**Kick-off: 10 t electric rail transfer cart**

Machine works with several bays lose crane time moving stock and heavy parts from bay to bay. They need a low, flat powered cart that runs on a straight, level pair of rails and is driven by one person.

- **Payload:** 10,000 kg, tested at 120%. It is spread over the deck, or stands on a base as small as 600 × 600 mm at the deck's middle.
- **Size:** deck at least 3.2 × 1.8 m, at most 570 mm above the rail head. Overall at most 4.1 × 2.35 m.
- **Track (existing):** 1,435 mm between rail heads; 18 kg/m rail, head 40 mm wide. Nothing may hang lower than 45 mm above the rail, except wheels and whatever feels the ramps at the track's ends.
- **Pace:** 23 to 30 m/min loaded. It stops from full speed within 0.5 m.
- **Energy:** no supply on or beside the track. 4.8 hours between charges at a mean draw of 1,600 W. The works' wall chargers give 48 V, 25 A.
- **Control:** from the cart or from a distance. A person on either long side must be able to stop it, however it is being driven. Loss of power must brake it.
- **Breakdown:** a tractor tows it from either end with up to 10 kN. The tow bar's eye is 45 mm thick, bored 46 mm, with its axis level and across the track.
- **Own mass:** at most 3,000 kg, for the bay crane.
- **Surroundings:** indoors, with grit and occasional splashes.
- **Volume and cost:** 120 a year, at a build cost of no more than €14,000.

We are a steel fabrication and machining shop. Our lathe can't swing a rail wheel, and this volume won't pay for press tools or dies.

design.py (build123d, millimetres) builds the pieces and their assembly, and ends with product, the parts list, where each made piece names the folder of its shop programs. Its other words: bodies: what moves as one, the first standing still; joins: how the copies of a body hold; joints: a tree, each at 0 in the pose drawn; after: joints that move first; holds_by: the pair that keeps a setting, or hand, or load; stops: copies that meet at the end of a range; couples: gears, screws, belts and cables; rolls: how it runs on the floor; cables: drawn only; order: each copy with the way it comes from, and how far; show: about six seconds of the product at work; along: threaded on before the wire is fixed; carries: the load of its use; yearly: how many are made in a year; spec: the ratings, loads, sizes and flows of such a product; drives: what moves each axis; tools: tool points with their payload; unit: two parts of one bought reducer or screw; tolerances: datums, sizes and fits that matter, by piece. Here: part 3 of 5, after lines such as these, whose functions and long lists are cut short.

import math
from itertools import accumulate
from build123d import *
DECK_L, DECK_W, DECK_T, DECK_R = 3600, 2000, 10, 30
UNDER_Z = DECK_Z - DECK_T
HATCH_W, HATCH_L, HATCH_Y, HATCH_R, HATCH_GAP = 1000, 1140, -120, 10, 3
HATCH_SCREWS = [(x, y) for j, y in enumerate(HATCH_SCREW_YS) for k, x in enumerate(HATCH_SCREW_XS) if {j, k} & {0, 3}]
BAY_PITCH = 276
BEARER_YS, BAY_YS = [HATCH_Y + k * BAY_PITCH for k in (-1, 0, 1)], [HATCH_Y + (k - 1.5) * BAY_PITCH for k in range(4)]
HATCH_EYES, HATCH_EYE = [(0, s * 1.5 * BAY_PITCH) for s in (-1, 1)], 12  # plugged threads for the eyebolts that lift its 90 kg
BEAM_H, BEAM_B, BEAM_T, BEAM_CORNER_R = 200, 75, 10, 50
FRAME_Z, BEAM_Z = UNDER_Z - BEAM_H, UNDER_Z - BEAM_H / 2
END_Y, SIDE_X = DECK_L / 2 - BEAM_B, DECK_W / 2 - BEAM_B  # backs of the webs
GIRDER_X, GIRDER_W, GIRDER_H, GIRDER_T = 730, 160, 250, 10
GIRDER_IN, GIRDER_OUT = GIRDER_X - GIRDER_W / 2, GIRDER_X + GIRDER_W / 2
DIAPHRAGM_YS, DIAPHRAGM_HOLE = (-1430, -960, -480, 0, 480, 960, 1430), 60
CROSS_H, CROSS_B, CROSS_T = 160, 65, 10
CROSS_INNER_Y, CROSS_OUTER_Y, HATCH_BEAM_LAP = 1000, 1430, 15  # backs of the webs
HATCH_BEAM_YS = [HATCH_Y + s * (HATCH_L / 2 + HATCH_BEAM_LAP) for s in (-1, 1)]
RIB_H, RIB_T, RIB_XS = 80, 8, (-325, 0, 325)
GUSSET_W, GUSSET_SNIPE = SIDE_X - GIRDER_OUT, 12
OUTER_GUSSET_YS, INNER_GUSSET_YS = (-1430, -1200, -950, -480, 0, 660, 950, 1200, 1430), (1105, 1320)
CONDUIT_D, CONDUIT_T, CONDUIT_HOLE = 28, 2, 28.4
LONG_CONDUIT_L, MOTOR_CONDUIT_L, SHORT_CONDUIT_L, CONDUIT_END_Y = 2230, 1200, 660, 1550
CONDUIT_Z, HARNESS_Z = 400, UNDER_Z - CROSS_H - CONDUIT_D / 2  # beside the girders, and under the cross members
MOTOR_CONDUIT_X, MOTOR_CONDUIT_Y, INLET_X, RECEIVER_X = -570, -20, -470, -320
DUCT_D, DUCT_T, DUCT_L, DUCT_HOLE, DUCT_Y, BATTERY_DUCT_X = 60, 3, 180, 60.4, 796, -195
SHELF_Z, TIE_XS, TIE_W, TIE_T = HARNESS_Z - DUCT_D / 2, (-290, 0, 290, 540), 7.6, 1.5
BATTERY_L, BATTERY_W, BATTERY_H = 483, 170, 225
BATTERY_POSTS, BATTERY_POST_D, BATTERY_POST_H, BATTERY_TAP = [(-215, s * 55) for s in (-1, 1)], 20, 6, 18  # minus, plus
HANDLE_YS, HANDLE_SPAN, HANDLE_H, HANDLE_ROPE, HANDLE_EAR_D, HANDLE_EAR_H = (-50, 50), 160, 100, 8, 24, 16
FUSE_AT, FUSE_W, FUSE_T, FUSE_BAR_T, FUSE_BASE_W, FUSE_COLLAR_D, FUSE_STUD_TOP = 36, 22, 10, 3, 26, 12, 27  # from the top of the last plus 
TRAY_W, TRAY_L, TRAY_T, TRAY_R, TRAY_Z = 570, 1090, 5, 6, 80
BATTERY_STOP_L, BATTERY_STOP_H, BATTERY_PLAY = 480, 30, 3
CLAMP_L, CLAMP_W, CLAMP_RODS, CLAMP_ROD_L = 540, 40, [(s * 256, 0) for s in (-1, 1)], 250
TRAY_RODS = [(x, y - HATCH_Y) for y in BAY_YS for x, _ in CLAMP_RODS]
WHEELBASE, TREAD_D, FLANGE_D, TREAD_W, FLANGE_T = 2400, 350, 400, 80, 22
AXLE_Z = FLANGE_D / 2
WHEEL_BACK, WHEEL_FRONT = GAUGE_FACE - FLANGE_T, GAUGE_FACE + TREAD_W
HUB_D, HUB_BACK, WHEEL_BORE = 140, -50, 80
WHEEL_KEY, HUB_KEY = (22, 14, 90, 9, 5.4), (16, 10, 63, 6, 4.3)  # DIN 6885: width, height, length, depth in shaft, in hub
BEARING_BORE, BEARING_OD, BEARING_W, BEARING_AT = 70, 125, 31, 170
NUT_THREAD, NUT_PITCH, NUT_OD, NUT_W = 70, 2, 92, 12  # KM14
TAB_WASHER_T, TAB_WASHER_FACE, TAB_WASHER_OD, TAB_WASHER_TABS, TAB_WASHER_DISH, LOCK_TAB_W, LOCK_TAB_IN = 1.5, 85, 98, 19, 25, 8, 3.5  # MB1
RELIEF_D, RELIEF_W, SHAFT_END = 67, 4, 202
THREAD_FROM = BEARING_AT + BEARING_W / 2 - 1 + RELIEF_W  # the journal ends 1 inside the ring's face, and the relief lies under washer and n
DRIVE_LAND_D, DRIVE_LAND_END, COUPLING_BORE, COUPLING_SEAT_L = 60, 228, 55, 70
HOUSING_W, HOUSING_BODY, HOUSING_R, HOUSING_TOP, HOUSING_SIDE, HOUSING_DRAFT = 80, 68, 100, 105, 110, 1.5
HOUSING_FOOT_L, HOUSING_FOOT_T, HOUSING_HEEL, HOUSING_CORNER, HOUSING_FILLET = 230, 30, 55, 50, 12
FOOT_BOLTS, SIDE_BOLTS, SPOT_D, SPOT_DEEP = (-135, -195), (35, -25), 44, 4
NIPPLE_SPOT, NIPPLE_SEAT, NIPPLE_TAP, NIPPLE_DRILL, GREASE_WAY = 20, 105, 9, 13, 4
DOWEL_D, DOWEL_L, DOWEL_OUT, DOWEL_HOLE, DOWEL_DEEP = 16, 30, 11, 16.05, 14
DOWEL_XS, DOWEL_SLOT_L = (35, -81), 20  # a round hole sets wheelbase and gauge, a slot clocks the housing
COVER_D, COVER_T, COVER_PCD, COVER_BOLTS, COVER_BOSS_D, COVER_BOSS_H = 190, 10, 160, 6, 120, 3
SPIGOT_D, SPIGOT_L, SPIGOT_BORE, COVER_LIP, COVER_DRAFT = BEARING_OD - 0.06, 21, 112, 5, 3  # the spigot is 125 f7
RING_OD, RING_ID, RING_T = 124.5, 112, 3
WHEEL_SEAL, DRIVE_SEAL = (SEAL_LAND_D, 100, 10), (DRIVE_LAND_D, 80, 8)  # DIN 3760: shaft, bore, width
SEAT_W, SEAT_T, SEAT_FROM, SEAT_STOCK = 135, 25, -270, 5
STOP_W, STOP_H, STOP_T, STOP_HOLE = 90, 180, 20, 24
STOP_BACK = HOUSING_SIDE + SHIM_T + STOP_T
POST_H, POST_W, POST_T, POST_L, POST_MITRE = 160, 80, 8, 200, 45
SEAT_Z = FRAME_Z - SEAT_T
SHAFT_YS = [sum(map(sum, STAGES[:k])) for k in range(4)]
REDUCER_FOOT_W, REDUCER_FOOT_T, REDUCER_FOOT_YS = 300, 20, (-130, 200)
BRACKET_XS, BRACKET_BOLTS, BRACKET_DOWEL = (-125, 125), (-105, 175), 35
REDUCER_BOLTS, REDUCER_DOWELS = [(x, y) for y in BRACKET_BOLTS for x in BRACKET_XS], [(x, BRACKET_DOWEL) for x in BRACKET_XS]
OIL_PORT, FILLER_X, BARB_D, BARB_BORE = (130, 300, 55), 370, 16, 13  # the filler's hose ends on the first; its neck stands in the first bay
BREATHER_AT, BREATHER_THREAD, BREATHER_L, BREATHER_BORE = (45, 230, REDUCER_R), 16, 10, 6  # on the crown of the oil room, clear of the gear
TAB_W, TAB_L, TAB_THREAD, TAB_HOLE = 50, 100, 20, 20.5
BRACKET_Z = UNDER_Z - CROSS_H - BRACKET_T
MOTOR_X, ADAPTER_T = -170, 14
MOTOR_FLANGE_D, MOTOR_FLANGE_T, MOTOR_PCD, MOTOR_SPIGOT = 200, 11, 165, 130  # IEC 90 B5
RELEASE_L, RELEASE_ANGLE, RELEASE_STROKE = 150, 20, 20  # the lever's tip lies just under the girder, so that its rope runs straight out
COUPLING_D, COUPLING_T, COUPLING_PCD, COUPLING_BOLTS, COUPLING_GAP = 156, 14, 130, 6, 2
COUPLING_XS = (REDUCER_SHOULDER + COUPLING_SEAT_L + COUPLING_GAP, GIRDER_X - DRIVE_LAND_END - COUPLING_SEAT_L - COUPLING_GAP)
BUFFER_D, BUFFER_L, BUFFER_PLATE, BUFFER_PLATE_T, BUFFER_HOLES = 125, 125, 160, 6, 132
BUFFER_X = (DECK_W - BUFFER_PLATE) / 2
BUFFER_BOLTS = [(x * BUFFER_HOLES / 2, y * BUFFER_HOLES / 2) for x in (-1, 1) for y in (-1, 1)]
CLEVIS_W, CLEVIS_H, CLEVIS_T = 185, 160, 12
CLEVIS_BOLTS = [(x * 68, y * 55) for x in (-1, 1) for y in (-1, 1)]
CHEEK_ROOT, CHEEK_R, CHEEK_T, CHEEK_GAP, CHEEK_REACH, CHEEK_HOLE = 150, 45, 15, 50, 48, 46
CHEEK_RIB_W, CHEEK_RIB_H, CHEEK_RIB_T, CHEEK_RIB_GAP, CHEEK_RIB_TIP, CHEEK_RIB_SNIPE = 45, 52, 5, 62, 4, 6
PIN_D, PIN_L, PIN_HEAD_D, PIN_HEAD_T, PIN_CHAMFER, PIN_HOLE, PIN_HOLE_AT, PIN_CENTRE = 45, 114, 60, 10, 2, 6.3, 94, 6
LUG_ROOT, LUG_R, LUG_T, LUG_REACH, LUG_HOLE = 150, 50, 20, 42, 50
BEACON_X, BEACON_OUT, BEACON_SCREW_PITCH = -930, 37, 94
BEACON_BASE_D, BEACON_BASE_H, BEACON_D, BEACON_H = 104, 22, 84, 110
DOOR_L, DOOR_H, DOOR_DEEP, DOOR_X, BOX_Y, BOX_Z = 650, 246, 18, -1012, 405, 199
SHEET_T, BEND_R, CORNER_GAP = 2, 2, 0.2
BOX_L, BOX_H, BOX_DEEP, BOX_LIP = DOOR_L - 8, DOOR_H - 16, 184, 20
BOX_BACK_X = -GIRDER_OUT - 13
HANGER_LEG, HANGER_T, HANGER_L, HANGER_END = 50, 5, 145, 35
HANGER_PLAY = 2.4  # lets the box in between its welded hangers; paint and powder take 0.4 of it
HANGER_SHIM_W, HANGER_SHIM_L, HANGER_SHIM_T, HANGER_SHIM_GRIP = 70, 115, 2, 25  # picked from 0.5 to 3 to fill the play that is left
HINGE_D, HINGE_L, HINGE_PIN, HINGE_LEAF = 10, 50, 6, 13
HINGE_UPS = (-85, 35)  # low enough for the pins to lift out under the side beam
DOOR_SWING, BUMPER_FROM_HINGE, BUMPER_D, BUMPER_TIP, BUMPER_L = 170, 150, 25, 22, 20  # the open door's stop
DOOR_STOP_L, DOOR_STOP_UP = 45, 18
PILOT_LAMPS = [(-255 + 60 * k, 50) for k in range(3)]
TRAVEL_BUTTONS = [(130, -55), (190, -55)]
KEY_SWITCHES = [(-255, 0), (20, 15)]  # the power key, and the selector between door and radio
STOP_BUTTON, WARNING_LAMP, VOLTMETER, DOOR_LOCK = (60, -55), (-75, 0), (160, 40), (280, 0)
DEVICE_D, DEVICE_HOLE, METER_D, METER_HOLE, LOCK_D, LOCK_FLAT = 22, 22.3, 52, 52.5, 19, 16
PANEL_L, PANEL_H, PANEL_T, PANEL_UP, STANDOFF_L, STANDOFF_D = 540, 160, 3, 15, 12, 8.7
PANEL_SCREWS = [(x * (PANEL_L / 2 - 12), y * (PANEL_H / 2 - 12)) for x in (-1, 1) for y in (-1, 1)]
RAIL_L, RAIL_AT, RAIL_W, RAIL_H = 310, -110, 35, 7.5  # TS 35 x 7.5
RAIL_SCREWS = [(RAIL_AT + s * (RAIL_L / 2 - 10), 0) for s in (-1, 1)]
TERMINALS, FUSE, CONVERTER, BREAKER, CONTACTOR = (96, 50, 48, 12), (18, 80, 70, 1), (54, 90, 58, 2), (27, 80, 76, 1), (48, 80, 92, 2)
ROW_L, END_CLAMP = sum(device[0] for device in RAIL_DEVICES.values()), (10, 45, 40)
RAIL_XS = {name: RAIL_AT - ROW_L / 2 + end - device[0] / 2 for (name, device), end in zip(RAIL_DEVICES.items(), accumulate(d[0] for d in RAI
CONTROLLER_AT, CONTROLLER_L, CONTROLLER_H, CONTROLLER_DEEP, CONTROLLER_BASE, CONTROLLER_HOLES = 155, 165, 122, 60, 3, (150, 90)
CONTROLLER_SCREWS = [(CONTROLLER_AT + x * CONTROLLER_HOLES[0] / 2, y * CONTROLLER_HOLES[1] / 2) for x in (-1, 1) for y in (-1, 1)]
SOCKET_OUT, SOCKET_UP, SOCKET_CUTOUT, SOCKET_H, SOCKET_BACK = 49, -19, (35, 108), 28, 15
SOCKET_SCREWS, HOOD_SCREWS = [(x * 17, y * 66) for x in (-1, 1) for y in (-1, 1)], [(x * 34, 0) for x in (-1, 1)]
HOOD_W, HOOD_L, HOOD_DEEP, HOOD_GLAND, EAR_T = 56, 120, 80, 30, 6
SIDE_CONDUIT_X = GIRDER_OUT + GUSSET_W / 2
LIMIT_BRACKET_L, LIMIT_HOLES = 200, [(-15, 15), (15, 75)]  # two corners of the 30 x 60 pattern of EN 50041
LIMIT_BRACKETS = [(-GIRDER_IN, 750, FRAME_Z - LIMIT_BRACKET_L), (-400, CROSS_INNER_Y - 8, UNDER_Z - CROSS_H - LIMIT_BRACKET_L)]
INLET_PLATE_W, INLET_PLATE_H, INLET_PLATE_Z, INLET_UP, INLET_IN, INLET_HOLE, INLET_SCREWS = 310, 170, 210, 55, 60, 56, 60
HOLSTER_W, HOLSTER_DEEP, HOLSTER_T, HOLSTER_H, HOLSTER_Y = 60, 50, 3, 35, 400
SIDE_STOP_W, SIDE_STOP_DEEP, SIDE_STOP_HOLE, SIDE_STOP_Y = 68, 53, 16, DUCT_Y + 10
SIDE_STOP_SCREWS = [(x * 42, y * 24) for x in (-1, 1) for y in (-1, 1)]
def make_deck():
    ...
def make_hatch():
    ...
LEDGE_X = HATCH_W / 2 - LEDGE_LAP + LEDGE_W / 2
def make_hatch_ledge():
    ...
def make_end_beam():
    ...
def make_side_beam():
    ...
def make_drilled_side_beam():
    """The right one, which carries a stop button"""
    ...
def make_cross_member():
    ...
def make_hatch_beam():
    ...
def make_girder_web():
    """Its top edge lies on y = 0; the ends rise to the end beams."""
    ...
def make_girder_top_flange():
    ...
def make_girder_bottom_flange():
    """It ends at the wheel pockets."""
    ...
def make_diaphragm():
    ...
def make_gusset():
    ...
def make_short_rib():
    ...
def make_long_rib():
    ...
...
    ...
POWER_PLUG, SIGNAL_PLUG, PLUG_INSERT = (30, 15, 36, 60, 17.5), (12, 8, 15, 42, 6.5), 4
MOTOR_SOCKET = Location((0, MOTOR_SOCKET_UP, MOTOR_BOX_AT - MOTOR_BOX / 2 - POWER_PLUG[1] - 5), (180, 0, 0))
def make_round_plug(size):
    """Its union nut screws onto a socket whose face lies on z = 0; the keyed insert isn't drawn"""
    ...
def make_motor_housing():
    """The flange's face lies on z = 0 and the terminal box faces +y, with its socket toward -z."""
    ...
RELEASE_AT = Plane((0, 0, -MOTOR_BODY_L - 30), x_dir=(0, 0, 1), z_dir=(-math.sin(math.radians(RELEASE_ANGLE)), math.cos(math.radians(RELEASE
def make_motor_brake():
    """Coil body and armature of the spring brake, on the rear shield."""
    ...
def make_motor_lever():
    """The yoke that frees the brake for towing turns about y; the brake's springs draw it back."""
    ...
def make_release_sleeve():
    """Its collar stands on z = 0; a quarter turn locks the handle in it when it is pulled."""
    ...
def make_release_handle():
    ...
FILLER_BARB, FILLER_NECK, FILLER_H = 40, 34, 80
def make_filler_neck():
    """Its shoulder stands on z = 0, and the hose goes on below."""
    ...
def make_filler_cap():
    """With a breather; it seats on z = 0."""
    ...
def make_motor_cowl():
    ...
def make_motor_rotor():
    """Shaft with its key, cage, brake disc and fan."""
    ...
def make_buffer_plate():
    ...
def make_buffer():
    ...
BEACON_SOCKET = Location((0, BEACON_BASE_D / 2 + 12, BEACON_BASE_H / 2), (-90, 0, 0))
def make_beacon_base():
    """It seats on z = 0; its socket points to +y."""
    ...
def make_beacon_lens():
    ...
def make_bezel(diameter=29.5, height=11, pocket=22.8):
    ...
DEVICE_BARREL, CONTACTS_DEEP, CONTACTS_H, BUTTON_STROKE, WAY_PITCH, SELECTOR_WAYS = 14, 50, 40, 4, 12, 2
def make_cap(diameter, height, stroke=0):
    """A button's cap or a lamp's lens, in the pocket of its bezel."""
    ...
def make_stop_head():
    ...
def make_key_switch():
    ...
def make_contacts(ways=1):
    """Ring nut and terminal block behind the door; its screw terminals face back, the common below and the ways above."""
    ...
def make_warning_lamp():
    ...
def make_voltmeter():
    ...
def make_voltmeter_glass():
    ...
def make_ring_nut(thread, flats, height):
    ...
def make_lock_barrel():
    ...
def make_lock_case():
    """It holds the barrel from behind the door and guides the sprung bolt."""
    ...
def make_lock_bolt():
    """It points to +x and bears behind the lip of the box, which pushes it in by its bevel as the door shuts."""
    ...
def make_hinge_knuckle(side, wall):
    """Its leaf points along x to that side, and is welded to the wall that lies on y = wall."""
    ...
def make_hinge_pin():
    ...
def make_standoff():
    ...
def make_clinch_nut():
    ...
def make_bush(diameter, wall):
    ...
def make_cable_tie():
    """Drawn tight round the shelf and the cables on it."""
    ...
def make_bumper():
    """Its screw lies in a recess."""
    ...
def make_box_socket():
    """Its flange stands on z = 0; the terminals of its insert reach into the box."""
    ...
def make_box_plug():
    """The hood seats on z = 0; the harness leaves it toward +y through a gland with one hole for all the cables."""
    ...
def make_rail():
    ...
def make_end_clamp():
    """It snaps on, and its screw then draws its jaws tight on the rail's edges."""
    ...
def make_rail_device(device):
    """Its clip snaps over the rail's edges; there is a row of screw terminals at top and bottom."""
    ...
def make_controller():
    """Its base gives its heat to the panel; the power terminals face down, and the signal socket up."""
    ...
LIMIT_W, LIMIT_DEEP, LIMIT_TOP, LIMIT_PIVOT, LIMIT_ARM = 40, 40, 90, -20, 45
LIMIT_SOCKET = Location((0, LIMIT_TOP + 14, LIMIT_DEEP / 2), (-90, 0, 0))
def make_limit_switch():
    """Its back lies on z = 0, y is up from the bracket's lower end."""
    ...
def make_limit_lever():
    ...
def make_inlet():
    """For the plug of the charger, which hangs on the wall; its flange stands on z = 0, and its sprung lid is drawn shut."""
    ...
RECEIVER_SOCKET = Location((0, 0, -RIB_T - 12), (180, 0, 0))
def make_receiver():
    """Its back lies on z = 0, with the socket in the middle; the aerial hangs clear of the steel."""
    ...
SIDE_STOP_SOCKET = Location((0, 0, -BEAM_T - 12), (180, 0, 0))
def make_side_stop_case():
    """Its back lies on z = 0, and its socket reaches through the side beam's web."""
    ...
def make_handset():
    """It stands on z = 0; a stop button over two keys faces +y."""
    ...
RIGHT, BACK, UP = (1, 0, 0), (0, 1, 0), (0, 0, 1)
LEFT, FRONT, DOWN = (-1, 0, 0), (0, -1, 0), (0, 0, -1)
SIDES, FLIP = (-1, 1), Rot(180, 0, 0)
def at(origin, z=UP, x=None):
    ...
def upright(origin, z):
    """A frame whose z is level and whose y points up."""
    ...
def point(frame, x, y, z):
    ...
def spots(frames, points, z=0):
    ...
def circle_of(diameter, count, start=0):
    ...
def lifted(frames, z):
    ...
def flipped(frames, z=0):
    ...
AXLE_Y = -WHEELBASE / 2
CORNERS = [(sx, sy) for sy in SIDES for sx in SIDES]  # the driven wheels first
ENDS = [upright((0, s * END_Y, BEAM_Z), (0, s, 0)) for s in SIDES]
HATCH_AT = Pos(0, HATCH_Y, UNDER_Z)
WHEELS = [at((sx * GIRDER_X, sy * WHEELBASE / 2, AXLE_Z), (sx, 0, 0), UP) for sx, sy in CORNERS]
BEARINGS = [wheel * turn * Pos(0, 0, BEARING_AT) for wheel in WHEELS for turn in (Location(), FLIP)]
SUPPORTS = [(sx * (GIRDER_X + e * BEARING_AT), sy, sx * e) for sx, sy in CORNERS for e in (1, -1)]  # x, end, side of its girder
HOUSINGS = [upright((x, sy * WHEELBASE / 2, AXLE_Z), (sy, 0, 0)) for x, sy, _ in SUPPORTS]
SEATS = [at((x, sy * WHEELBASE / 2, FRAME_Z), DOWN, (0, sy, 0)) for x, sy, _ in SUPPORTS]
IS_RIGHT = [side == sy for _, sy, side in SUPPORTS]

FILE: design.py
POSTS = [upright((x, sy * (WHEELBASE / 2 + STOP_BACK), SEAT_Z - POST_H / 2), (0, sy, 0)) for x, sy, _ in SUPPORTS]
DRIVEN_BEARINGS = (1, 3)  # the shaft runs through these to a coupling
NEAR_COVERS, FAR_COVERS = flipped(BEARINGS, -HOUSING_W / 2), lifted(BEARINGS, HOUSING_W / 2)
DRIVE_COVERS = [FAR_COVERS[k] for k in DRIVEN_BEARINGS]
HOUSING_WASHERS = [housing * seat for housing in HOUSINGS for seat in (
    *[at((x, HOUSING_TOP - HOUSING_FOOT_T + SPOT_DEEP, 0), FRONT) for x in FOOT_BOLTS], *[at((STOP_BACK, y, 0), RIGHT) for y in SIDE_BOLTS])]
REDUCER_AT = Pos(0, AXLE_Y, AXLE_Z)
GEAR_SHAFTS = [at((0, AXLE_Y + y, AXLE_Z), RIGHT, UP) for y in SHAFT_YS]
MOTOR_AT = at((MOTOR_X, AXLE_Y + SHAFT_YS[3], AXLE_Z), RIGHT, DOWN)
REDUCER_WASHERS = flipped(spots([Pos(0, AXLE_Y, BRACKET_Z - REDUCER_FOOT_T)], REDUCER_BOLTS))
# On each side: the half on the reducer, the two on the cross shaft, the half on the wheel shaft
HALVES = [at((s * x, AXLE_Y, AXLE_Z), (s * way, 0, 0), UP) for s in SIDES for x in COUPLING_XS for way in SIDES]
FLEXIBLE_HALVES, RIGID_HALVES = (0, 3, 4, 7), (1, 2, 5, 6)
LEVER_AT = MOTOR_AT * RELEASE_AT
LEVER_TIP = point(LEVER_AT, 0, 0, RELEASE_L)
TABS = [upright((-GIRDER_OUT, LEVER_TIP.Y, LEVER_TIP.Z), LEFT), at((FILLER_X, HATCH_BEAM_YS[0] + CROSS_B + TAB_W / 2, UNDER_Z - CROSS_H + CROSS_T), UP, LEFT)]
HANDLE_AT, FILLER_AT = lifted(TABS, RIB_T)
TRAY_AT = Pos(0, HATCH_Y, TRAY_Z)
BATTERIES = [Pos(0, y, TRAY_Z + TRAY_T) for y in BAY_YS]
POLES = spots(BATTERIES, BATTERY_POSTS, BATTERY_H + BATTERY_POST_H)  # in series, from minus to plus
LUGS = [POLES[0] * Rot(0, 0, 180), *[pole * Rot(0, 0, 90 * SIDES[k % 2]) for k, pole in enumerate(POLES[1:-1], 1)], POLES[-1] * FUSE_LUG * Pos(0, 0, FUSE_BAR_T + FUSE_T)]
BUFFERS = spots(ENDS, [(s * BUFFER_X, 0) for s in SIDES], BEAM_T)
CLEVISES = lifted(ENDS, BEAM_T)
EYE_Z, FORK_HALF = CLEVIS_T + CHEEK_REACH, CHEEK_GAP / 2 + CHEEK_T
BEACONS = [end * at((BEACON_X, -BEAM_H / 2, BEACON_OUT), FRONT, LEFT) for end in ENDS]
BOX_AT, DOOR_FACE, DOOR_INSIDE = upright((BOX_BACK_X, BOX_Y, BOX_Z), LEFT), upright((DOOR_X, BOX_Y, BOX_Z), LEFT), upright((DOOR_X, BOX_Y, BOX_Z), RIGHT)
PANEL_FACE = BOX_AT * Pos(0, PANEL_UP, STANDOFF_L + PANEL_T)
HINGE_X, HINGE_Y = DOOR_X + DOOR_DEEP + HINGE_D / 2, BOX_Y + BOX_L / 2 + HINGE_D / 2
HINGES = [Pos(HINGE_X, HINGE_Y, BOX_Z + up) for up in HINGE_UPS]
LOCK_AT = DOOR_FACE * Pos(*DOOR_LOCK)
BOX_WALLS = [BOX_AT * at((s * BOX_L / 2, y, z), (s, 0, 0)) for s in (1, -1) for y, z in BOX_HANGER_HOLES]
DOOR_OPEN = Pos(HINGE_X, HINGE_Y) * Rot(0, 0, -DOOR_SWING) * Pos(-HINGE_X, -HINGE_Y)
DOOR_STOP_AT = DOOR_OPEN * at((DOOR_X - BUMPER_L, HINGE_Y - BUMPER_FROM_HINGE - ANGLE_HOLE_AT, FRAME_Z - DOOR_STOP_L), UP, BACK)
BUMPER_AT = DOOR_STOP_AT * at((ANGLE_HOLE_AT, 0, DOOR_STOP_UP), FRONT)
SOCKET_AT = upright((BOX_BACK_X - SOCKET_OUT, BOX_Y + BOX_L / 2, BOX_Z + SOCKET_UP), BACK)
HOOD_AT = SOCKET_AT * Pos(0, 0, SOCKET_H)
LIMITS = [upright((x + HANGER_T, y - ANGLE_HOLE_AT, z), RIGHT) for x, y, z in LIMIT_BRACKETS]
INLET_AT, RECEIVER_AT = [upright((x, END_Y, INLET_PLATE_Z + INLET_UP), BACK) for x in (INLET_X, RECEIVER_X)]
MOTOR_PLUG = MOTOR_AT * MOTOR_SOCKET
SIDE_STOP_AT = upright((SIDE_X + BEAM_T, SIDE_STOP_Y, BEAM_Z), RIGHT)
SIGNAL_PLUGS = [*[switch * LIMIT_SOCKET for switch in LIMITS], *[beacon * BEACON_SOCKET for beacon in BEACONS], SIDE_STOP_AT * SIDE_STOP_SOCKET]
RECEIVER_PLUG = RECEIVER_AT * RECEIVER_SOCKET
HOLSTER_AT = at((SIDE_X + BEAM_T + HOLSTER_DEEP / 2, HOLSTER_Y, FRAME_Z + BEAM_T), UP, FRONT)
SHELF_AT = at((-GIRDER_IN, DUCT_Y + HANGER_LEG / 2, SHELF_Z), RIGHT, FRONT)
CONDUITS = {
    "Long conduit": (LONG_CONDUIT_L, [at((-SIDE_CONDUIT_X, LONG_CONDUIT_L / 2 - CONDUIT_END_Y, CONDUIT_Z), BACK)]),
    "Motor conduit": (MOTOR_CONDUIT_L, [at((MOTOR_CONDUIT_X, MOTOR_CONDUIT_Y, HARNESS_Z), BACK)]),
    "Short conduit": (SHORT_CONDUIT_L, [at((x, CONDUIT_END_Y - SHORT_CONDUIT_L / 2, z), BACK) for x, z in ((SIDE_CONDUIT_X, CONDUIT_Z), (INLET_X, HARNESS_Z), (RECEIVER_X, HARNESS_Z))]),
}
DUCTS = [*[at((s * GIRDER_X, DUCT_Y, HARNESS_Z), RIGHT) for s in SIDES], at((BATTERY_DUCT_X, HATCH_BEAM_YS[1] - CROSS_B + DUCT_L / 2, UNDER_Z - CROSS_H - DUCT_D / 2), BACK)]


def mouths(length, tubes):
    return [tube * turn * Pos(0, 0, length / 2) for tube in tubes for turn in (Location(), FLIP)]


PLACES = {
    "Deck": [Pos(0, 0, UNDER_Z)],
    "Hatch": [HATCH_AT],
    "Hatch plug": spots([HATCH_AT], HATCH_EYES, DECK_T),
    "Hatch screw": spots([HATCH_AT], HATCH_SCREWS, DECK_T),
    "Hatch ledge": [at((sx * LEDGE_X, HATCH_Y + sy * BAY_PITCH / 2, UNDER_Z - RIB_T / 2), (0, 0, sx * sy), (0, sy, 0)) * Pos(0, 0, -RIB_T / 2) for sx, sy in CORNERS],
    "End beam": ENDS,
    "Side beam": [upright((-SIDE_X, 0, BEAM_Z), LEFT)],
    "Drilled side beam": [upright((SIDE_X, 0, BEAM_Z), RIGHT)],
    "Girder web": [upright((s * x - GIRDER_T / 2, 0, UNDER_Z), RIGHT) for s in SIDES for x in (GIRDER_IN + GIRDER_T / 2, GIRDER_OUT - GIRDER_T / 2)],
    "Girder top flange": [at((s * GIRDER_X, 0, UNDER_Z - GIRDER_T), UP, BACK) for s in SIDES],
    "Girder bottom flange": [at((s * GIRDER_X, 0, UNDER_Z - GIRDER_H), UP, BACK) for s in SIDES],

    "Diaphragm": [upright((s * GIRDER_X, y + RIB_T / 2, UNDER_Z - GIRDER_H / 2), FRONT) for s in SIDES for y in DIAPHRAGM_YS],
    "Cross member": [upright((0, s * y, UNDER_Z - CROSS_H / 2), (0, s * way, 0)) for s in SIDES for y, way in ((CROSS_INNER_Y, -1), (CROSS_OUTER_Y, 1))]
    + [upright((0, y - CROSS_B / 2, UNDER_Z - CROSS_H / 2), BACK) for y in BEARER_YS],
    "Hatch beam": [upright((0, y, UNDER_Z - CROSS_H / 2), (0, -s, 0)) for s, y in zip(SIDES, HATCH_BEAM_YS)],
    "Short rib": [upright((x - way * RIB_T / 2, y + way * CROSS_T, UNDER_Z), (way, 0, 0))
                  for y, way in ((-CROSS_OUTER_Y, -1), (CROSS_OUTER_Y, 1), (-CROSS_INNER_Y, 1)) for x in RIB_XS],
    "Long rib": [upright((x + RIB_T / 2, CROSS_INNER_Y - CROSS_T, UNDER_Z), LEFT) for x in RIB_XS],
    "Axle rib": [upright((x - RIB_T / 2, s * (CROSS_INNER_Y + CROSS_OUTER_Y) / 2, UNDER_Z - RIB_H / 2), RIGHT) for s in SIDES for x in RIB_XS],
    "Gusset": [upright((s * SIDE_CONDUIT_X, y + RIB_T / 2, BEAM_Z), FRONT) for s in SIDES for y in OUTER_GUSSET_YS]
    + [upright((sx * (GIRDER_IN - GUSSET_W / 2), sy * y + RIB_T / 2, BEAM_Z), FRONT) for sx, sy in CORNERS for y in INNER_GUSSET_YS],
    "Right seat": [seat for seat, right in zip(SEATS, IS_RIGHT) if right],
    "Left seat": [seat for seat, right in zip(SEATS, IS_RIGHT) if not right],
    "Stop plate": [post * Pos(0, (POST_H - STOP_H) / 2, -STOP_T) for post in POSTS],
    "Outer post": POSTS[::2],
    "Inner post": POSTS[1::2],
    "Drive bracket": [Pos(x, AXLE_Y, BRACKET_Z) for x in BRACKET_XS],
    "Lifting lug": [upright((sx * (SIDE_X + BEAM_T), sy * WHEELBASE / 2 + sx * LUG_T / 2, BEAM_Z), (0, -sx, 0)) for sx, sy in CORNERS],
    **{name: tubes for name, (_, tubes) in CONDUITS.items()},
    "Conduit bush": [mouth for length, tubes in CONDUITS.values() for mouth in mouths(length, tubes)],
    "Cable duct": DUCTS,
    "Duct bush": mouths(DUCT_L, DUCTS),
    "Cable shelf": [SHELF_AT],
    "Cable tie": [SHELF_AT * Pos(0, 0, GIRDER_IN + x) for x in TIE_XS],
    "Box hanger": [at((-SIDE_X, BOX_Y - BOX_L / 2 - HANGER_PLAY, FRAME_Z - HANGER_L), UP, LEFT), at((-SIDE_X, BOX_Y + BOX_L / 2, FRAME_Z), DOWN, LEFT)],
    "Switch bracket": [at(foot, UP, FRONT) for foot in LIMIT_BRACKETS],
    "Inlet plate": lifted([INLET_AT], -RIB_T),
    "Door stop": [DOOR_STOP_AT],
    "Mounting tab": TABS,
    "Holster": [HOLSTER_AT],

    "Battery tray": [TRAY_AT],
    "Battery stop": [battery * upright((0, s * (BATTERY_W / 2 + BATTERY_PLAY), BATTERY_STOP_H / 2), (0, s, 0)) for battery in BATTERIES for s in SIDES],
    "Battery": BATTERIES,
    "Battery handle": spots(BATTERIES, [(0, y) for y in HANDLE_YS], BATTERY_H),
    "Battery clamp": lifted(BATTERIES, BATTERY_H),
    "Clamp rod": spots([TRAY_AT], TRAY_RODS, CLAMP_ROD_L),
    "Clamp nut": spots(BATTERIES, CLAMP_RODS, BATTERY_H + RIB_T),
    **{f"Fuse {part}": POLES[-1:] for part in ("bar", "base", "stud", "cover")},
    "Battery fuse": lifted(LUGS[-1:], -FUSE_T),
    "Battery lug": LUGS,
    "Battery bolt": lifted(LUGS[:-1], LUG_PALM) + lifted(POLES[-1:], FUSE_BAR_T),
    "Fuse nut": lifted(LUGS[-1:], LUG_PALM),
    "Minus boot": LUGS[:-1:2],
    "Plus boot": LUGS[1:-1:2],

    "Wheel": WHEELS,
    "Driven shaft": WHEELS[:2],
    "Idle shaft": WHEELS[2:],
    "Wheel key": [wheel * at((WHEEL_BORE / 2 - WHEEL_KEY[3], 0, WHEEL_KEY_AT), RIGHT, UP) for wheel in WHEELS],
    "Spacer": lifted(WHEELS, WHEEL_FRONT),
    "Bearing outer ring": BEARINGS,
    "Bearing inner ring": BEARINGS,
    "Tab washer": lifted(BEARINGS, BEARING_W / 2),
    "Lock nut": lifted(BEARINGS, BEARING_W / 2 + TAB_WASHER_T),
    "Locating ring": [bearing * Pos(0, 0, z) for bearing in BEARINGS[::2] for z in (-BEARING_W / 2 - RING_T, BEARING_W / 2)],
    "Bearing housing": HOUSINGS,
    "Seal cover": NEAR_COVERS,
    "End cover": [cover for k, cover in enumerate(FAR_COVERS) if k not in DRIVEN_BEARINGS],
    "Drive cover": DRIVE_COVERS,
    "Wheel seal": flipped(NEAR_COVERS, COVER_T - COVER_LIP),
    "Drive seal": flipped(DRIVE_COVERS, COVER_T - COVER_LIP),
    "Cover bolt": spots(NEAR_COVERS + FAR_COVERS, circle_of(COVER_PCD, COVER_BOLTS), COVER_T),
    "Grease nipple": [housing * at((0, -NIPPLE_SEAT, 0), FRONT, RIGHT) for housing in HOUSINGS],
    "Housing washer": HOUSING_WASHERS,
    "Housing dowel": spots(SEATS, [(x, 0) for x in DOWEL_XS], SEAT_T - SEAT_STOCK + DOWEL_OUT - DOWEL_L),
    "Stop shim": [housing * at((HOUSING_SIDE, 0, 0), RIGHT, DOWN) for housing in HOUSINGS],
    "Housing bolt": lifted(HOUSING_WASHERS, SPRING_WASHERS[20][2]),

    "Reducer case": [REDUCER_AT],
    "Reducer output": GEAR_SHAFTS[:1],
    "Reducer slow layshaft": GEAR_SHAFTS[1:2],
    "Reducer fast layshaft": GEAR_SHAFTS[2:3],
    "Reducer input": GEAR_SHAFTS[3:],
    "Reducer washer": REDUCER_WASHERS,
    "Reducer dowel": spots([Pos(0, AXLE_Y, BRACKET_Z - DOWEL_OUT)], REDUCER_DOWELS),
    "Breather": [REDUCER_AT * Pos(*BREATHER_AT)],
    "Filler neck": [FILLER_AT],
    "Filler cap": lifted([FILLER_AT], FILLER_H),
    "Filler nut": flipped(TABS[1:]),
    "Reducer bolt": lifted(REDUCER_WASHERS, SPRING_WASHERS[16][2]),
    "Motor housing": [MOTOR_AT],
    "Motor brake": [MOTOR_AT],
    "Motor cowl": [MOTOR_AT],
    "Motor lever": [LEVER_AT],
    "Motor plug": [MOTOR_PLUG],
    "Release sleeve": [HANDLE_AT],
    "Release handle": [HANDLE_AT],
    "Release nut": flipped(TABS[:1]),
    "Motor rotor": lifted(GEAR_SHAFTS[3:], MOTOR_X),
    "Motor bolt": spots([MOTOR_AT], circle_of(MOTOR_PCD, 4, 45), ADAPTER_T),
    "Motor nut": flipped(spots([MOTOR_AT], circle_of(MOTOR_PCD, 4, 45), -MOTOR_FLANGE_T)),
    "Cross shaft": [at((s * sum(COUPLING_XS) / 2, AXLE_Y, AXLE_Z), (s, 0, 0), UP) for s in SIDES],
    **{f"Coupling {part}": [HALVES[k] for k in FLEXIBLE_HALVES] for part in ("hub", "sleeve")},
    "Coupling half": [HALVES[k] for k in RIGID_HALVES],
    "Coupling key": [half * at((COUPLING_BORE / 2 - HUB_KEY[3], 0, COUPLING_GAP + COUPLING_SEAT_L / 2), RIGHT, UP) for half in HALVES],
    "Coupling bolt": spots([HALVES[k] for k in RIGID_HALVES], circle_of(COUPLING_PCD, COUPLING_BOLTS), COUPLING_T),

    "Buffer plate": BUFFERS,
    "Buffer": lifted(BUFFERS, BUFFER_PLATE_T),
    "Buffer bolt": spots(BUFFERS, BUFFER_BOLTS, BUFFER_PLATE_T),
    "Buffer nut": flipped(spots(BUFFERS, BUFFER_BOLTS, -BEAM_T)),
    "Clevis base": CLEVISES,
    "Clevis cheek": [base * at((x, 0, CLEVIS_T), RIGHT, UP) for base in CLEVISES for x in (-FORK_HALF, CHEEK_GAP / 2)],
    "Clevis rib": [base * at((side * FORK_HALF, side * y, CLEVIS_T), (0, -side, 0), (side, 0, 0))
                   for base in CLEVISES for side in (-1, 1) for y in (-CHEEK_RIB_GAP / 2, CHEEK_RIB_GAP / 2 + CHEEK_RIB_T)],
    "Clevis pin": [base * at((FORK_HALF, 0, EYE_Z), RIGHT, BACK) for base in CLEVISES],
    "Split pin": [base * at((FORK_HALF - PIN_HOLE_AT, PIN_D / 2, EYE_Z), BACK, UP) for base in CLEVISES],
    "Clevis bolt": spots(CLEVISES, CLEVIS_BOLTS, CLEVIS_T),
    "Clevis nut": flipped(spots(CLEVISES, CLEVIS_BOLTS, -BEAM_T)),
    "Beacon base": BEACONS,
    "Beacon lens": lifted(BEACONS, BEACON_BASE_H),
    "Beacon screw": spots(BEACONS, circle_of(BEACON_SCREW_PITCH, 2), BEACON_BASE_H),

    "Control box": [BOX_AT],
    "Box weld nut": flipped(BOX_WALLS, -SHEET_T),
    "Hanger shim": [upright((-SIDE_X, BOX_Y - (BOX_L + HANGER_PLAY + HANGER_SHIM_T) / 2, FRAME_Z - HANGER_L), BACK)],
    "Box bolt": lifted(BOX_WALLS[:2], HANGER_PLAY + HANGER_T) + lifted(BOX_WALLS[2:], HANGER_T),
    "Box knuckle": lifted(HINGES, -HINGE_L / 2),
    "Door knuckle": HINGES,
    "Hinge pin": lifted(HINGES, HINGE_L / 2),
    "Door": [DOOR_INSIDE],
    "Door gasket": lifted([DOOR_INSIDE], SHEET_T),
    "Door bumper": [BUMPER_AT],
    "Bumper screw": lifted([BUMPER_AT], 4),
    "Lock barrel": [LOCK_AT],
    "Lock case": [LOCK_AT],
    "Lock bolt": [LOCK_AT],
    **{f"Pilot lamp {part}": spots([DOOR_FACE], PILOT_LAMPS) for part in ("bezel", "lens", "holder")},
    **{f"Travel button {part}": spots([DOOR_FACE], TRAVEL_BUTTONS) for part in ("bezel", "cap", "contacts")},
    **{f"{name} {part}": spots([DOOR_FACE], [place]) for name, place in zip(("Key switch", "Selector"), KEY_SWITCHES) for part in ("barrel", "contacts")},
    **{f"Emergency stop {part}": spots([DOOR_FACE], [STOP_BUTTON]) for part in ("bezel", "head", "contacts")},
    **{f"Warning lamp {part}": spots([DOOR_FACE], [WARNING_LAMP]) for part in ("lens", "holder")},
    **{f"Voltmeter {part}": spots([DOOR_FACE], [VOLTMETER]) for part in ("case", "dial")},
    "Voltmeter nut": flipped(spots([DOOR_FACE], [VOLTMETER]), -SHEET_T),
    "Box socket": [SOCKET_AT],
    "Box plug": [HOOD_AT],
    "Socket screw": spots([SOCKET_AT], SOCKET_SCREWS, EAR_T) + spots([HOOD_AT], HOOD_SCREWS, EAR_T),
    "Standoff": spots([BOX_AT], BOX_STANDOFFS),
    "Panel plate": lifted([PANEL_FACE], -PANEL_T),
    "Clinch nut": flipped(spots([PANEL_FACE], RAIL_SCREWS + CONTROLLER_SCREWS, -PANEL_T) + spots([SOCKET_AT], SOCKET_SCREWS, -SHEET_T)),
    "Panel screw": spots([PANEL_FACE], PANEL_SCREWS),
    "Mounting rail": [PANEL_FACE * Pos(RAIL_AT, 0)],
    "Device screw": spots([PANEL_FACE], RAIL_SCREWS, 1) + spots([PANEL_FACE], CONTROLLER_SCREWS, CONTROLLER_BASE),
    **{name: [PANEL_FACE * Pos(x, 0)] for name, x in RAIL_XS.items()},
    "End clamp": spots([PANEL_FACE], [(RAIL_AT + s * (ROW_L + END_CLAMP[0]) / 2, 0) for s in SIDES]),
    "Controller": [PANEL_FACE * Pos(CONTROLLER_AT, 0)],
    "Limit switch": LIMITS,
    "Limit lever": LIMITS,
    "Limit screw": spots(LIMITS, LIMIT_HOLES, LIMIT_DEEP),
    "Supply inlet": [INLET_AT],
    "Inlet screw": spots([INLET_AT], INLET_SCREW_PLACES + RECEIVER_SCREWS, EAR_T),
    "Receiver": [RECEIVER_AT],
    "Receiver plug": [RECEIVER_PLUG],
    "Side stop case": [SIDE_STOP_AT],
    "Side stop head": lifted([SIDE_STOP_AT], SIDE_STOP_DEEP),
    "Side stop screw": spots([SIDE_STOP_AT], SIDE_STOP_SCREWS, EAR_T),
    "Signal plug": SIGNAL_PLUGS,
    "Handset": [HOLSTER_AT],
}


def placed(name, piece):
    return [place * piece for place in PLACES[name]]


if __name__ == "__main__":
    assembly = Compound(children=[
        *placed("Deck", make_deck()),  # Deck
        *placed("Hatch", make_hatch()),  # Hatch
        *placed("Hatch plug", make_set_screw(HATCH_EYE, DECK_T)),  # Hatch plug
        *placed("Hatch screw", make_hatch_screw()),  # Hatch screw
        *placed("Hatch ledge", make_hatch_ledge()),  # Hatch ledge
        *placed("End beam", make_end_beam()),  # End beam
        *placed("Side beam", make_side_beam()),  # Side beam
        *placed("Drilled side beam", make_drilled_side_beam()),  # Drilled side beam
        *placed("Girder web", make_girder_web()),  # Girder web
        *placed("Girder top flange", make_girder_top_flange()),  # Girder top flange
        *placed("Girder bottom flange", make_girder_bottom_flange()),  # Girder bottom flange
        *placed("Diaphragm", make_diaphragm()),  # Diaphragm
        *placed("Cross member", make_cross_member()),  # Cross member
        *placed("Hatch beam", make_hatch_beam()),  # Hatch beam
        *placed("Short rib", make_short_rib()),  # Short rib
        *placed("Long rib", make_long_rib()),  # Long rib
        *placed("Axle rib", make_axle_rib()),  # Axle rib
        *placed("Gusset", make_gusset()),  # Gusset
        *placed("Right seat", make_right_seat()),  # Right seat
        *placed("Left seat", make_left_seat()),  # Left seat
        *placed("Stop plate", make_stop_plate()),  # Stop plate
        *placed("Outer post", make_outer_post()),  # Outer post
        *placed("Inner post", make_inner_post()),  # Inner post
        *placed("Drive bracket", make_drive_bracket()),  # Drive bracket
        *placed("Lifting lug", make_lifting_lug()),  # Lifting lug
        *placed("Long conduit", make_long_conduit()),  # Long conduit
        *placed("Motor conduit", make_motor_conduit()),  # Motor conduit
        *placed("Short conduit", make_short_conduit()),  # Short conduit
        *placed("Conduit bush", make_bush(CONDUIT_D, CONDUIT_T)),  # Conduit bush
        *placed("Cable duct", make_cable_duct()),  # Cable duct
        *placed("Duct bush", make_bush(DUCT_D, DUCT_T)),  # Duct bush
        *placed("Cable shelf", make_cable_shelf()),  # Cable shelf
        *placed("Cable tie", make_cable_tie()),  # Cable tie
        *placed("Box hanger", make_box_hanger()),  # Box hanger
        *placed("Switch bracket", make_switch_bracket()),  # Switch bracket
        *placed("Inlet plate", make_inlet_plate()),  # Inlet plate
        *placed("Door stop", make_door_stop()),  # Door stop
        *placed("Mounting tab", make_mounting_tab()),  # Mounting tab
        *placed("Holster", make_holster()),  # Holster
        *placed("Battery tray", make_battery_tray()),  # Battery tray
        *placed("Battery stop", make_battery_stop()),  # Battery stop
        *placed("Battery", make_battery()),  # Battery
        *placed("Battery handle", make_battery_handle()),  # Battery handle
        *placed("Battery clamp", make_battery_clamp()),  # Battery clamp
        *placed("Clamp rod", make_clamp_rod()),  # Clamp rod
        *placed("Clamp nut", make_nut(8, insert=2.4)),  # Clamp nut
        *placed("Battery fuse", make_battery_fuse()),  # Battery fuse
        *placed("Battery lug", make_battery_lug()),  # Battery lug
        *placed("Battery bolt", make_bolt(8, 16)),  # Battery bolt
        *placed("Fuse bar", make_fuse_bar()),  # Fuse bar
        *placed("Fuse base", make_fuse_base()),  # Fuse base
        *placed("Fuse stud", make_fuse_stud()),  # Fuse stud
        *placed("Fuse nut", make_nut(8, insert=2.4)),  # Fuse nut
        *placed("Fuse cover", make_fuse_cover()),  # Fuse cover
        *placed("Minus boot", make_battery_boot()),  # Minus boot
        *placed("Plus boot", make_battery_boot()),  # Plus boot
        *placed("Wheel", make_wheel()),  # Wheel
        *placed("Driven shaft", make_driven_shaft()),  # Driven shaft
        *placed("Idle shaft", make_idle_shaft()),  # Idle shaft
        *placed("Wheel key", make_key(WHEEL_KEY)),  # Wheel key
        *placed("Spacer", make_spacer()),  # Spacer
        *placed("Bearing outer ring", make_bearing_outer_ring()),  # Bearing outer ring
        *placed("Bearing inner ring", make_bearing_inner_ring()),  # Bearing inner ring
        *placed("Tab washer", make_tab_washer()),  # Tab washer
        *placed("Lock nut", make_lock_nut()),  # Lock nut
        *placed("Locating ring", make_locating_ring()),  # Locating ring
        *placed("Bearing housing", make_housing()),  # Bearing housing
        *placed("Seal cover", make_seal_cover()),  # Seal cover
        *placed("End cover", make_end_cover()),  # End cover
        *placed("Drive cover", make_drive_cover()),  # Drive cover
        *placed("Wheel seal", make_seal(WHEEL_SEAL)),  # Wheel seal
        *placed("Drive seal", make_seal(DRIVE_SEAL)),  # Drive seal
        *placed("Cover bolt", make_bolt(10, 25)),  # Cover bolt
        *placed("Grease nipple", make_grease_nipple()),  # Grease nipple
        *placed("Housing washer", make_spring_washer(20)),  # Housing washer
        *placed("Housing dowel", make_dowel()),  # Housing dowel
        *placed("Stop shim", make_stop_shim()),  # Stop shim
        *placed("Housing bolt", make_bolt(20, 50)),  # Housing bolt
        *placed("Reducer case", make_reducer_case()),  # Reducer case
        *placed("Reducer output", make_reducer_output()),  # Reducer output
        *placed("Reducer slow layshaft", make_reducer_layshaft(1)),  # Reducer slow layshaft
        *placed("Reducer fast layshaft", make_reducer_layshaft(2)),  # Reducer fast layshaft
        *placed("Reducer input", make_reducer_input()),  # Reducer input
        *placed("Reducer washer", make_spring_washer(16)),  # Reducer washer
        *placed("Reducer dowel", make_dowel()),  # Reducer dowel
        *placed("Breather", make_breather()),  # Breather
        *placed("Filler neck", make_filler_neck()),  # Filler neck
        *placed("Filler cap", make_filler_cap()),  # Filler cap
        *placed("Filler nut", make_ring_nut(TAB_THREAD, 27, 8)),  # Filler nut
        *placed("Reducer bolt", make_bolt(16, 45)),  # Reducer bolt
        *placed("Motor housing", make_motor_housing()),  # Motor housing
        *placed("Motor brake", make_motor_brake()),  # Motor brake
        *placed("Motor cowl", make_motor_cowl()),  # Motor cowl
        *placed("Motor lever", make_motor_lever()),  # Motor lever
        *placed("Motor plug", make_round_plug(POWER_PLUG)),  # Motor plug
        *placed("Release sleeve", make_release_sleeve()),  # Release sleeve
        *placed("Release handle", make_release_handle()),  # Release handle
        *placed("Release nut", make_ring_nut(TAB_THREAD, 27, 8)),  # Release nut
        *placed("Motor rotor", make_motor_rotor()),  # Motor rotor
        *placed("Motor bolt", make_bolt(10, 40)),  # Motor bolt
        *placed("Motor nut", make_nut(10, insert=3)),  # Motor nut
        *placed("Cross shaft", make_cross_shaft()),  # Cross shaft
        *placed("Coupling hub", make_coupling_hub()),  # Coupling hub
        *placed("Coupling sleeve", make_coupling_sleeve()),  # Coupling sleeve
        *placed("Coupling half", make_rigid_half()),  # Coupling half
        *placed("Coupling key", make_key(HUB_KEY)),  # Coupling key
        *placed("Coupling bolt", make_cap_screw(10, 25)),  # Coupling bolt
        *placed("Buffer plate", make_buffer_plate()),  # Buffer plate
        *placed("Buffer", make_buffer()),  # Buffer
        *placed("Buffer bolt", make_bolt(10, 30)),  # Buffer bolt
        *placed("Buffer nut", make_nut(10, insert=3)),  # Buffer nut
        *placed("Clevis base", make_clevis_base()),  # Clevis base
        *placed("Clevis cheek", make_clevis_cheek()),  # Clevis cheek
        *placed("Clevis rib", make_clevis_rib()),  # Clevis rib
        *placed("Clevis pin", make_clevis_pin()),  # Clevis pin
        *placed("Split pin", make_split_pin()),  # Split pin
        *placed("Clevis bolt", make_bolt(16, 45)),  # Clevis bolt
        *placed("Clevis nut", make_nut(16, insert=4.8)),  # Clevis nut
        *placed("Beacon base", make_beacon_base()),  # Beacon base
        *placed("Beacon lens", make_beacon_lens()),  # Beacon lens
        *placed("Beacon screw", make_pan_screw(4, 30)),  # Beacon screw
        *placed("Control box", make_box()),  # Control box

        *placed("Box weld nut", make_weld_nut()),  # Box weld nut
        *placed("Hanger shim", make_hanger_shim()),  # Hanger shim
        *placed("Box bolt", make_bolt(8, 16)),  # Box bolt
        *placed("Box knuckle", make_hinge_knuckle(1, -HINGE_D / 2)),  # Box knuckle
        *placed("Door knuckle", make_hinge_knuckle(-1, (DOOR_L - BOX_L - HINGE_D) / 2)),  # Door knuckle
        *placed("Hinge pin", make_hinge_pin()),  # Hinge pin
        *placed("Door", make_door()),  # Door
        *placed("Door gasket", make_door_gasket()),  # Door gasket
        *placed("Door bumper", make_bumper()),  # Door bumper
        *placed("Bumper screw", make_pan_screw(6, 10)),  # Bumper screw
        *placed("Lock barrel", make_lock_barrel()),  # Lock barrel
        *placed("Lock case", make_lock_case()),  # Lock case
        *placed("Lock bolt", make_lock_bolt()),  # Lock bolt
        *placed("Pilot lamp bezel", make_bezel(27, 6, 18)),  # Pilot lamp bezel
        *placed("Pilot lamp lens", make_cap(18, 11)),  # Pilot lamp lens
        *placed("Pilot lamp holder", make_contacts()),  # Pilot lamp holder
        *placed("Travel button bezel", make_bezel()),  # Travel button bezel
        *placed("Travel button cap", make_cap(22.7, 11, BUTTON_STROKE)),  # Travel button cap
        *placed("Travel button contacts", make_contacts()),  # Travel button contacts
        *placed("Key switch barrel", make_key_switch()),  # Key switch barrel
        *placed("Key switch contacts", make_contacts()),  # Key switch contacts
        *placed("Selector barrel", make_key_switch()),  # Selector barrel
        *placed("Selector contacts", make_contacts(SELECTOR_WAYS)),  # Selector contacts
        *placed("Emergency stop bezel", make_bezel()),  # Emergency stop bezel
        *placed("Emergency stop head", make_stop_head()),  # Emergency stop head
        *placed("Emergency stop contacts", make_contacts()),  # Emergency stop contacts
        *placed("Warning lamp lens", make_warning_lamp()),  # Warning lamp lens
        *placed("Warning lamp holder", make_contacts()),  # Warning lamp holder
        *placed("Voltmeter case", make_voltmeter()),  # Voltmeter case
        *placed("Voltmeter dial", make_voltmeter_glass()),  # Voltmeter dial
        *placed("Voltmeter nut", make_ring_nut(METER_D, 60, 6)),  # Voltmeter nut
        *placed("Box socket", make_box_socket()),  # Box socket
        *placed("Box plug", make_box_plug()),  # Box plug
        *placed("Socket screw", make_pan_screw(5, 16)),  # Socket screw
        *placed("Standoff", make_standoff()),  # Standoff
        *placed("Panel plate", make_panel_plate()),  # Panel plate
        *placed("Clinch nut", make_clinch_nut()),  # Clinch nut
        *placed("Panel screw", make_pan_screw(6, 10)),  # Panel screw
        *placed("Mounting rail", make_rail()),  # Mounting rail
        *placed("Device screw", make_pan_screw(5, 10)),  # Device screw
        *placed("Control terminals", make_rail_device(TERMINALS)),  # Control terminals
        *placed("Breaker", make_rail_device(BREAKER)),  # Breaker
        *placed("Control fuse", make_rail_device(FUSE)),  # Control fuse
        *placed("Main contactor", make_rail_device(CONTACTOR)),  # Main contactor
        *placed("Converter", make_rail_device(CONVERTER)),  # Converter
        *placed("Charging fuse", make_rail_device(FUSE)),  # Charging fuse
        *placed("End clamp", make_end_clamp()),  # End clamp
        *placed("Controller", make_controller()),  # Controller
        *placed("Limit switch", make_limit_switch()),  # Limit switch
        *placed("Limit lever", make_limit_lever()),  # Limit lever
        *placed("Limit screw", make_pan_screw(5, 45)),  # Limit screw
        *placed("Supply inlet", make_inlet()),  # Supply inlet
        *placed("Inlet screw", make_pan_screw(5, 16)),  # Inlet screw
        *placed("Receiver", make_receiver()),  # Receiver
        *placed("Receiver plug", make_round_plug(SIGNAL_PLUG)),  # Receiver plug
        *placed("Side stop case", make_side_stop_case()),  # Side stop case
        *placed("Side stop head", make_stop_head()),  # Side stop head
        *placed("Side stop screw", make_pan_screw(5, 16)),  # Side stop screw
        *placed("Signal plug", make_round_plug(SIGNAL_PLUG)),  # Signal plug
        *placed("Handset", make_handset()),  # Handset
    ])


# ---------------------------------------------------------------- the product

def one(name, k=0):
    return f"{name}-{k + 1}"


def some(name, numbers):
    return [one(name, k) for k in numbers]


def every(*names):
    return [one(name, k) for name in names for k in range(len(PLACES[name]))]


def batch(name, k, size):
    """The k-th run of so many copies."""
    return some(name, range(k * size, (k + 1) * size))


def thread(d, pitch, start, end, male=False):
    return {"male": male, "d": d, "pitch": pitch, "from": list(start), "to": list(end)}


def socket_thread(frame, plug):
    return [thread(plug[0], 1, frame.position, point(frame, 0, 0, -plug[1]), True)]


def made(name, finish, material="mild steel S235", **more):
    return {name: {"folder": name.lower().replace(" ", "_"), "material": material, "finish": finish, **more}}


def bought(name, what, material=None, finish=None, grams=None, **more):
    known = {"material": material, "finish": finish, "grams": grams}
    return {name: {"bought": what, **{key: value for key, value in known.items() if value}, **more}}


RED, GEAR_GREY, BOX_GREY, MOTOR_BLUE = "#ea2a1a paint", "#3c3a36 paint", "#cfd2cb paint", "#4c6a86 paint"
BEARING = "spherical roller bearing 22214 W33, 70 x 125 x 31, 213 kN"
REDUCER = "three-stage helical gear reducer, 63 to 1, 1300 N m, double output shaft, IEC 90 B5 input, foot with a blind hole and a blind slot for dowels 16"
MOTOR = ("permanent-magnet DC brake motor IEC 90 B5, 48 V 40 A, 1.6 kW, 1500 rpm, 10.2 N m, with suppression capacitors, "
         "spring brake 8 N m 24 V, hand release and release switch")
COUPLING = "flexible half of a crowned-tooth gear coupling, bore 55, keyway 16, flange tapped M10, 1600 N m"
RELEASE = "twist-lock pull handle M20, stroke 20, with wire rope 3 mm"
FILLER = "remote oil filler M20 with breather cap, for hose 16 x 3.5 with a clip at each end"
BUFFER = "cellular polyurethane crane buffer 125 x 125 on its flange plate"
BEACON = "sound and light alarm beacon 24 V 5 W, red, M12 socket"
HINGE = "weld-on leaf hinge 10 x 50 with loose pin"
LOCK = "key-operated slam latch, barrel 19, sprung bolt with a throw of 10, sealed to IP65"
PILOT = "panel indicator lamp 22 mm, LED, 24 V, sealed to IP65"
BUTTON = "flush panel push button 22 mm, momentary, 1 NO, 24 V, sealed to IP65"
KEY_SWITCH = "panel key switch 22 mm, 2 positions, maintained, sealed to IP65"
SELECTOR = "panel key selector 22 mm, 2 positions, maintained, 1 NO and 1 NC on one common, sealed to IP65"
STOP = "latching mushroom emergency stop button 22 mm, head 40, 1 NC, 24 V, sealed to IP65"
SIDE_STOP = "emergency stop station 68 x 68, latching mushroom head 40, 1 NC, 24 V 3 A, M12 socket at the back, IP65"
BATTERY = "sealed lead-acid gel battery 12 V 160 Ah, 483 x 170 x 225, M8 inserts, with two rope handles"
FUSE_HOLDER = "terminal fuse holder for an M8 battery post, with an insulated M8 stud, 58 V 300 A"
WARNING = "panel warning lamp with buzzer, 90 mm, 24 V 3 W, red, sealed to IP65"
METER = "round panel voltmeter 52 mm, 0 to 60 V DC, sealed to IP65"
LIMIT = "roller lever limit switch EN 50041, 1 NC, 24 V 4 A, M12 socket, IP65"
BARREL_THREAD = [thread(DEVICE_D, 1.5, (0, 0, -1), (0, 0, -DEVICE_BARREL), True)]
RING_THREAD = [thread(DEVICE_D, 1.5, (0, 0, -SHEET_T), (0, 0, -DEVICE_BARREL))]
SHAFT_THREADS = [thread(NUT_THREAD, NUT_PITCH, (0, 0, s * SHAFT_END), (0, 0, s * THREAD_FROM), True) for s in SIDES]

PIECES = {}
